Hello,

We fit out small network cabinets for shops, clinics and schools. Much of the equipment that goes into them (modems, recorders, small desktop computers) has no ears for rack mounting. We need a vented 2U cantilever shelf for it, and expect to sell about 4,000 a year.

The cabinets hang on a wall and have front posts only, to IEC 60297, 19 inch. A 2U panel is 482.6 x 88.1 mm. The holes are 465.1 mm apart across and 76.2 mm apart in height, and the clear opening between the posts is 450 mm. Our installers carry M6 screws, 12 mm washers and cage nuts. The shelf may reach at most 350 mm behind the posts, or the cables have no room.

It should carry 45 kg spread over its surface without taking a permanent set, and stay out of the unit below while loaded. The equipment is up to 250 mm deep and 65 mm high. It slides on from the front and must not slip off sideways. We tie it down with 20 mm hook-and-loop straps. It has no fans of its own, so warm air has to get away upwards. Installers also reach in from the side to plug cables in at the back.

One person on a ladder holds the shelf in one hand and starts the screws with the other, so please keep it under 3 kg, with no sharp corners. The cabinets are indoors and dry, and everything in them is black.

We would like to pay no more than €18 apiece ex works. A sheet-metal shop will make it. There is no budget for dedicated tooling, and the shop is short of skilled hands for fitting and joining work.

Regards,
Purchasing, cabinet systems

# The design

**What the two posts have to hold**

With no rear posts, everything hangs from four screws at the front. The brief's 45 kg is 441 N. The shelf must hold equipment 250 mm deep and may reach 350 mm back. Every extra millimetre adds to the moment, so I settle on 300 mm overall, which gives 285 mm of deck over its folded edges.

The middle of that deck lies 155.5 mm behind the post faces. The load gives 441 x 0.1555 = 69 N m, and the shelf's own weight adds nearly 4, so about 72 N m in all. The ears lie on the front of the posts, so the load presses their tops against the posts and pulls their bottoms away. Taking the upper screws as the pivot, each lower screw sees 72 / (2 x 0.0762), or about 475 N. That is little for an M6 screw. For the sheet around it, it is a lot.

**Walls up or walls down**

A welded tray on two brackets would work, but it needs joining and straightening, and neither the price nor the shop's labour allows that. I want one sheet, folded.

The side walls could fold down and leave a clear deck. Equipment 65 mm high would then leave only 23 mm of the panel height for deck and walls together, the upper screws would sit on unsupported ears, and nothing would stop equipment sliding off sideways. So the walls fold up. Each runs the full 88.1 mm height at the ear and keeps its top level to 100 mm behind the ear's face. It then slopes to 21 mm above the deck at the free end. The moment fades towards that end, so the height is not needed there. The slope saves about 155 g and lets a hand in from the side.

In plain bending the walls are lightly stressed. At the weakest section near the ear 65 mm of height remains, with a section modulus of 2 x 65² / 6 = 1,410 mm³. Half the moment, 36 N m, gives 26 MPa, before the local peak at the relief that narrows the wall there.

**The lower screw sets the sheet**

The rim of the lower washer is 5.5 mm from the middle of the wall's thickness. The screw force bends the ear over that distance: 475 x 5.5 = 2.6 N m. If only a strip as wide as the washer carries it, 2 mm sheet has a modulus of 12 x 2² / 6 = 8 mm³ and sees about 330 MPa. 

That rules out ordinary S235, which yields at 235 MPa. S355MC, which yields at 355 MPa, would hold only with the shelf centred. With the screws hard against the slot ends, one washer sits 1.5 mm further from its wall: 475 x 7 = 3.3 N m, or about 420 MPa. Half a millimetre off would already reach yield, which is too fine to ask of someone on a ladder. Sheet of 1.5 mm would see well over 500 MPa. Sheet of 2.5 mm would bring the shelf to about 3.25 kg, over the limit. I take 2 mm S500MC, a cold-forming grade that yields at 500 MPa. It costs more and springs back further, so the shop sets the bend angles on trial pieces of the same sheet.

The lower screw sits 6 mm above the ear's lower edge, and the deck's top is at 16 mm. If the wall stopped at the deck, that screw would pull on a loose tongue. So I carry a 10 mm strip of wall, a heel, down beside the ear to its lower edge, and the ear's bend runs the full height. The deck has to be cut free of the heel, which takes a relief 10 mm wide. Its ends are round, because the load turns past them on its way from deck to ear.

**Keeping the deck out of the unit below**

A plain 2 mm deck spanning 440 mm between the walls would sag about 12 mm under 45 kg (5WL³/384EI, with I = 190 mm⁴). I fold a lip down along the front and rear edges. Down, because equipment slides on from the front and plugs need the rear clear. Each lip, with 30 mm of deck working beside it, has an I of about 1,150 mm⁴. The two alone would hold the load with about 1 mm of sag, and a little more because the front lip stops 20 mm short of each wall.

The lips are 14 mm deep. That is 4 mm of bend, 4 mm of flat, a 4 mm hole for hanging the shelf in the coating line, and 2 mm of edge. With the deck's top at 16 mm, the lips end 2 mm above the ears' lower edge, and the next unit begins another 0.4 mm down. Above the deck 72 mm remains for equipment.

**Fitting the rack and the brake**

The opening would allow walls almost 450 mm apart, but I set them at 444 mm over their outsides. The ear slots then end 4 mm, two thicknesses, from the bend and stay off the mouth of a 12 mm V die. At 448 mm the die would pull them out of shape. The walls clear the posts by 3 mm a side, and by 1.5 mm with the screws hard against the slot ends.

The slots are 9 x 7 mm. An M6 screw has 1.5 mm either way across, which takes up the scatter of four bends, and 0.5 mm up and down. Tightened to 4 N m, a screw clamps with roughly 3.3 kN. At a friction of 0.15 the four hold about 2 kN, against 467 N of shelf and load.

**Vents**

Fifteen round-ended slots of 50 x 6 mm, in three rows of five at 70 mm pitch and set at 45 degrees, let air through and take the straps. More than 40 mm of steel stays between neighbours.

Equipment wider than about 280 mm covers the outer vents, so each side wall has two slots of the same size for the straps. They lie lengthwise, in line with the front and rear rows of vents, and start 6 mm above the bend, clear of the die's mouth. A strap runs under the deck, in through both walls and over the equipment.

The wall keeps at least 54 mm of height above the front slot and 17 mm above the rear one. If those strips carried the bending alone, the front one would see 36 N m on 970 mm³ and the rear one 4 N m on 100 mm³, both about 40 MPa. The free end would drop by less than 0.2 mm more.

**Making it**

At 4,000 a year and with no tooling money, a progressive die is out. The blank is punched on a turret with standard tools: one for the vents and, turned, the strap slots, one for the ear slots, a round one for the hanging holes, and a 5 mm parting tool for much of the outline. The parting tool fixes the front lip's length. In the flat blank the heels point inwards and end about 204.5 mm from the centre, so the lip stops at 199.5 mm and is 399 mm long.

The press brake makes six bends, all with a 2 mm inside radius: ears, then lips, then walls. The walls come last, on 275 mm of sectional tooling, which covers their 269 mm bends and fits between the lips, 281 mm apart inside. A 3 mm relief at each rear corner separates the wall's bend from the lip's. Outer corners are rounded to 3 mm and the edges brushed. Then the shelf is powder coated satin black, which is enough for a dry room.

**In the cabinet**

The factory joins nothing. The installer clips in four cage nuts, slides the shelf between the posts until the ears lie flat, starts the lower screws, then the upper ones, centres the shelf, lifts it clear of the unit below, levels it and tightens. Where a site wants the shelf earthed, toothed washers under the screws cut through the coat; the cage nuts must also touch bare metal on the posts, and the bond must be measured.

**Check against the brief**

- Rack fit: met. 482.6 x 88.1 mm over the ears, slots on 465.1 x 76.2 mm centres, 444 mm between the posts.
- Reach behind the posts, 350 mm: met, 298 mm.
- Equipment 250 mm deep and 65 mm high: met. The deck is flat for 277 mm and has 72 mm above it.
- 45 kg spread, no set: to be tested. At the lower washers the sum gives 330 MPa with the shelf centred and 475 x 7 / 8, or about 420 MPa, with the screws hard against the slot ends, against a yield of 500. The load test must be run both ways.
- Clear of the unit below: to be tested. There is 2.4 mm of room. I estimate the lips sag a little over 1 mm between the walls at 45 kg, flexing of the ears lowers the free end further, the strap slots add less than 0.2 mm there, and the shelf can hang 0.5 mm low on its screws. That leaves about 0.6 mm for the ears, whose flexing must be worked out before release. If it comes to more, the deck must go up, into the 7 mm spare above the equipment. With the shelf hanging 0.5 mm low, the ears' own lower edges would cross the line by 0.1 mm, so the shelf must be lifted before the screws are tightened.
- Sideways retention and side access: met, with walls 21 mm above the deck at the free end.
- Straps: met, through the vents for equipment up to about 280 mm wide and through the wall slots up to about 430 mm. The walls stand 440 mm apart inside, which leaves 5 mm a side for the strap.
- Warm air: the vents open about 44 cm²; temperatures to be tested.
- Under 3 kg: met, 2.6 kg.
- Corners and colour: met.
- €18: not costed. One sheet, standard tools and no joining serve it; the dearer S500MC works against it. The shop must quote before release.
- No dedicated tooling: met.

The weak spot is the ear beside the lower washers. With all 45 kg on the rear half of the deck, the same sum gives about 470 MPa with the shelf centred, only 6% under yield. Off centre it comes to 470 x 7 / 5.5, or about 600 MPa, past yield in a small area, and reaches yield at about 37 kg there. Heavy equipment belongs near the front, and the instructions in the box must say so: no more than 30 kg on the rear half. With the other 15 kg on the front half, the sum off centre gives about 480 MPa, only 4% under yield and on an assumed strip width. So this limit stays open: the load test must include it, and the buyer has yet to be asked about it. If the ears take a set, the lower screws need a taller plate in place of the washer, to spread the pull. The 2 mm sheet also makes the shelf heavier than a light-duty one need be; I accept that for the load.

design.py (build123d, millimetres) builds the pieces and their assembly, and ends with product, the parts list, where each made piece names the folder of its shop programs. Its other words: bodies: what moves as one, the first standing still; order: each copy with the way it comes from, and how far; stands: false if it is held, hung or bolted down; mounted: what a wall, door or bench holds; carries: the load of its use; yearly: how many are made in a year; spec: the ratings, loads, sizes and flows of such a product; tools: tool points with their payload.

FILE: design.py
"""2U cantilever rack shelf: one sheet, folded six times. The ears are at +y, the free end at -y."""
from build123d import *


RATED_KG = 45                   # spread over the deck

# Sheet
T = 2
BEND_R = 2                      # inside, on all bends; no tighter than the sheet is thick
BEND = BEND_R + T               # outside
CORNER_R = 3

PANEL_W = 482.6
PANEL_H = 88.1
HOLE_SPAN = 465.1
HOLE_RISE = 76.2
SLOT_L, SLOT_W = 9, 7           # ends two thicknesses from the ear's bend

# Tray
WIDTH = 444                     # over the walls; keeps the ear slots off the brake's die
DEPTH = 300
DECK_Z = 16
WALL_LEVEL = 100                # the wall keeps its full height this far behind the ear's face
WALL_END_Z = 37                 # top of the wall at the free end
HEEL = 10                       # strip of wall that runs down beside the ear and braces the lower screw
FRONT_RELIEF = 10               # frees the heel from the deck; its round ends spread the stress
REAR_RELIEF = 3                 # frees the rear lip from the wall

# Lips
LIP_H = 14                      # stiffens the deck, and lets the holes be punched before folding
REAR_LIP_L = WIDTH - 2 * T
FRONT_LIP_L = 399               # leaves the parting tool's width to the heels in the blank
HANG_D, HANG_SPAN = 4, 390      # holes in the rear lip

# Vents
VENT_L, VENT_W, VENT_ANGLE = 50, 6, 45
VENT_PITCH, VENT_COLUMNS, VENT_ROWS = 70, 5, 3

# Where the flats end and the bends begin
DECK_X = WIDTH / 2 - BEND
EAR_X = WIDTH / 2 + BEND_R
EAR_Y = DEPTH / 2 - BEND
HEEL_Y = EAR_Y - HEEL
FRONT_Y = HEEL_Y - FRONT_RELIEF
FRONT_LIP_Y = FRONT_Y + FRONT_RELIEF / 2
REAR_Y = BEND - DEPTH / 2
WALL_Z = DECK_Z + BEND_R
LIP_Z = DECK_Z - BEND

MIDDLE_Y = (FRONT_LIP_Y + REAR_Y) / 2
WALL_END_Y = REAR_Y + REAR_RELIEF
WALL_KNEE_Y = DEPTH / 2 - WALL_LEVEL
STRAP_Z = WALL_Z + 3 * T + VENT_W / 2           # strap slots, three thicknesses from the wall's bend
HANG_Z = LIP_Z - 2 * T - HANG_D / 2             # two thicknesses from the bend


def make_bend(start, along, toward, length):
    """A quarter bend about the line from `start`; it begins on the side `toward` and turns right-handed."""
    with BuildPart() as bend:
        with BuildSketch(Plane(start, x_dir=toward, z_dir=along)):
            Circle(BEND)
            Circle(BEND_R, mode=Mode.SUBTRACT)
            Rectangle(BEND, BEND, align=Align.MIN, mode=Mode.INTERSECT)
        extrude(amount=length)
    return bend.part


def make_shelf():
    with BuildPart() as shelf:
        # Side wall with its heel, folded up
        with BuildSketch(Plane.YZ.offset(WIDTH / 2)) as wall:
            Polygon((WALL_END_Y, WALL_Z), (HEEL_Y, WALL_Z), (HEEL_Y, 0), (EAR_Y, 0), (EAR_Y, PANEL_H),
                    (WALL_KNEE_Y, PANEL_H), (WALL_END_Y, WALL_END_Z), align=None)
            wall_end = wall.vertices().group_by(Axis.X)[0].sort_by(Axis.Y)[-1]
            heel_end = wall.vertices().group_by(Axis.Y)[0].sort_by(Axis.X)[0]
            fillet([wall_end, heel_end], CORNER_R)
            with Locations((FRONT_Y + FRONT_RELIEF / 2, WALL_Z)):
                Circle(FRONT_RELIEF / 2, mode=Mode.SUBTRACT)
            # Strap slots, made with the vent tool, in line with the first and last rows of vents
            with Locations((MIDDLE_Y, STRAP_Z)), GridLocations((VENT_ROWS - 1) * VENT_PITCH, 0, 2, 1):
                SlotOverall(VENT_L, VENT_W, mode=Mode.SUBTRACT)
        extrude(amount=-T)
        add(make_bend((DECK_X, FRONT_Y, WALL_Z), (0, -1, 0), (0, 0, -1), FRONT_Y - WALL_END_Y))

        # Ear, folded out from the wall
        with BuildSketch(Plane.XZ.offset(-DEPTH / 2)) as ear:
            with Locations((EAR_X, 0)):
                Rectangle(PANEL_W / 2 - EAR_X, PANEL_H, align=Align.MIN)
            fillet(ear.vertices().group_by(Axis.X)[-1], CORNER_R)
            with Locations((HOLE_SPAN / 2, PANEL_H / 2)), GridLocations(0, HOLE_RISE, 1, 2):
                SlotOverall(SLOT_L, SLOT_W, mode=Mode.SUBTRACT)
        extrude(amount=T)
        add(make_bend((EAR_X, EAR_Y, 0), (0, 0, 1), (0, 1, 0), PANEL_H))
        mirror(about=Plane.YZ)

        # Deck with its vents and the round ends of the reliefs
        with BuildSketch(Plane.XY.offset(DECK_Z)):
            with Locations((0, MIDDLE_Y)):
                Rectangle(2 * DECK_X, FRONT_LIP_Y - REAR_Y)
                with GridLocations(VENT_PITCH, VENT_PITCH, VENT_COLUMNS, VENT_ROWS):
                    SlotOverall(VENT_L, VENT_W, rotation=VENT_ANGLE, mode=Mode.SUBTRACT)
            with Locations((0, FRONT_LIP_Y)), GridLocations(2 * DECK_X, 0, 2, 1):
                SlotOverall(2 * DECK_X - FRONT_LIP_L, FRONT_RELIEF, mode=Mode.SUBTRACT)
            with Locations((0, REAR_Y + REAR_RELIEF / 2)), GridLocations(2 * DECK_X, 0, 2, 1):
                Circle(REAR_RELIEF / 2, mode=Mode.SUBTRACT)
        extrude(amount=-T)

        # Rear lip, folded down
        with BuildSketch(Plane.XZ.offset(BEND - REAR_Y)) as rear_lip:
            with Locations((0, LIP_Z)):
                Rectangle(REAR_LIP_L, LIP_H - BEND, align=(Align.CENTER, Align.MAX))
            fillet(rear_lip.vertices().group_by(Axis.Y)[0], CORNER_R)
            with Locations((0, HANG_Z)), GridLocations(HANG_SPAN, 0, 2, 1):
                Circle(HANG_D / 2, mode=Mode.SUBTRACT)
        extrude(amount=-T)
        add(make_bend((-REAR_LIP_L / 2, REAR_Y, LIP_Z), (1, 0, 0), (0, 0, 1), REAR_LIP_L))

        # Front lip, folded down
        with BuildSketch(Plane.XZ.offset(-FRONT_LIP_Y - BEND)) as front_lip:
            with Locations((0, LIP_Z)):
                Rectangle(FRONT_LIP_L, LIP_H - BEND, align=(Align.CENTER, Align.MAX))
            fillet(front_lip.vertices().group_by(Axis.Y)[0], CORNER_R)
        extrude(amount=T)
        add(make_bend((FRONT_LIP_L / 2, FRONT_LIP_Y, LIP_Z), (-1, 0, 0), (0, 0, 1), FRONT_LIP_L))
    return shelf.part


if __name__ == "__main__":
    shelf = make_shelf()
    assembly = Compound(children=[
        Location((0, 0, 0)) * shelf,  # Shelf-1
    ])

product = {
    "name": "2U cantilever rack shelf",
    "yearly": 4000,
    "pieces": {"Shelf": {"folder": "shelf",
                         "material": "structural steel S500",   # the cold-forming grade S500MC
                         "finish": "black paint"}},             # a satin powder coat
    "bodies": {"shelf": ["Shelf-1"]},
    "order": [{"put": ["Shelf-1"]}],
    "stands": False,
    "mounted": ["Shelf-1"],     # only its ears are held, by four screws into the rack's cage nuts
    "carries": [{"on": ["Shelf-1"], "newtons": round(RATED_KG * 9.81)}],
    "spec": {
        "size": [PANEL_W, DEPTH, PANEL_H],
        "grams": 2580,
        "rated_kg": RATED_KG,
        "mates": [["Shelf-1", "rack 19 2U"]],
        # held by its side walls while the rack's four loose screws are undone
        "swap": {"pull": [0, 1, 0], "grip": "Shelf-1", "tools": True},
    },
}
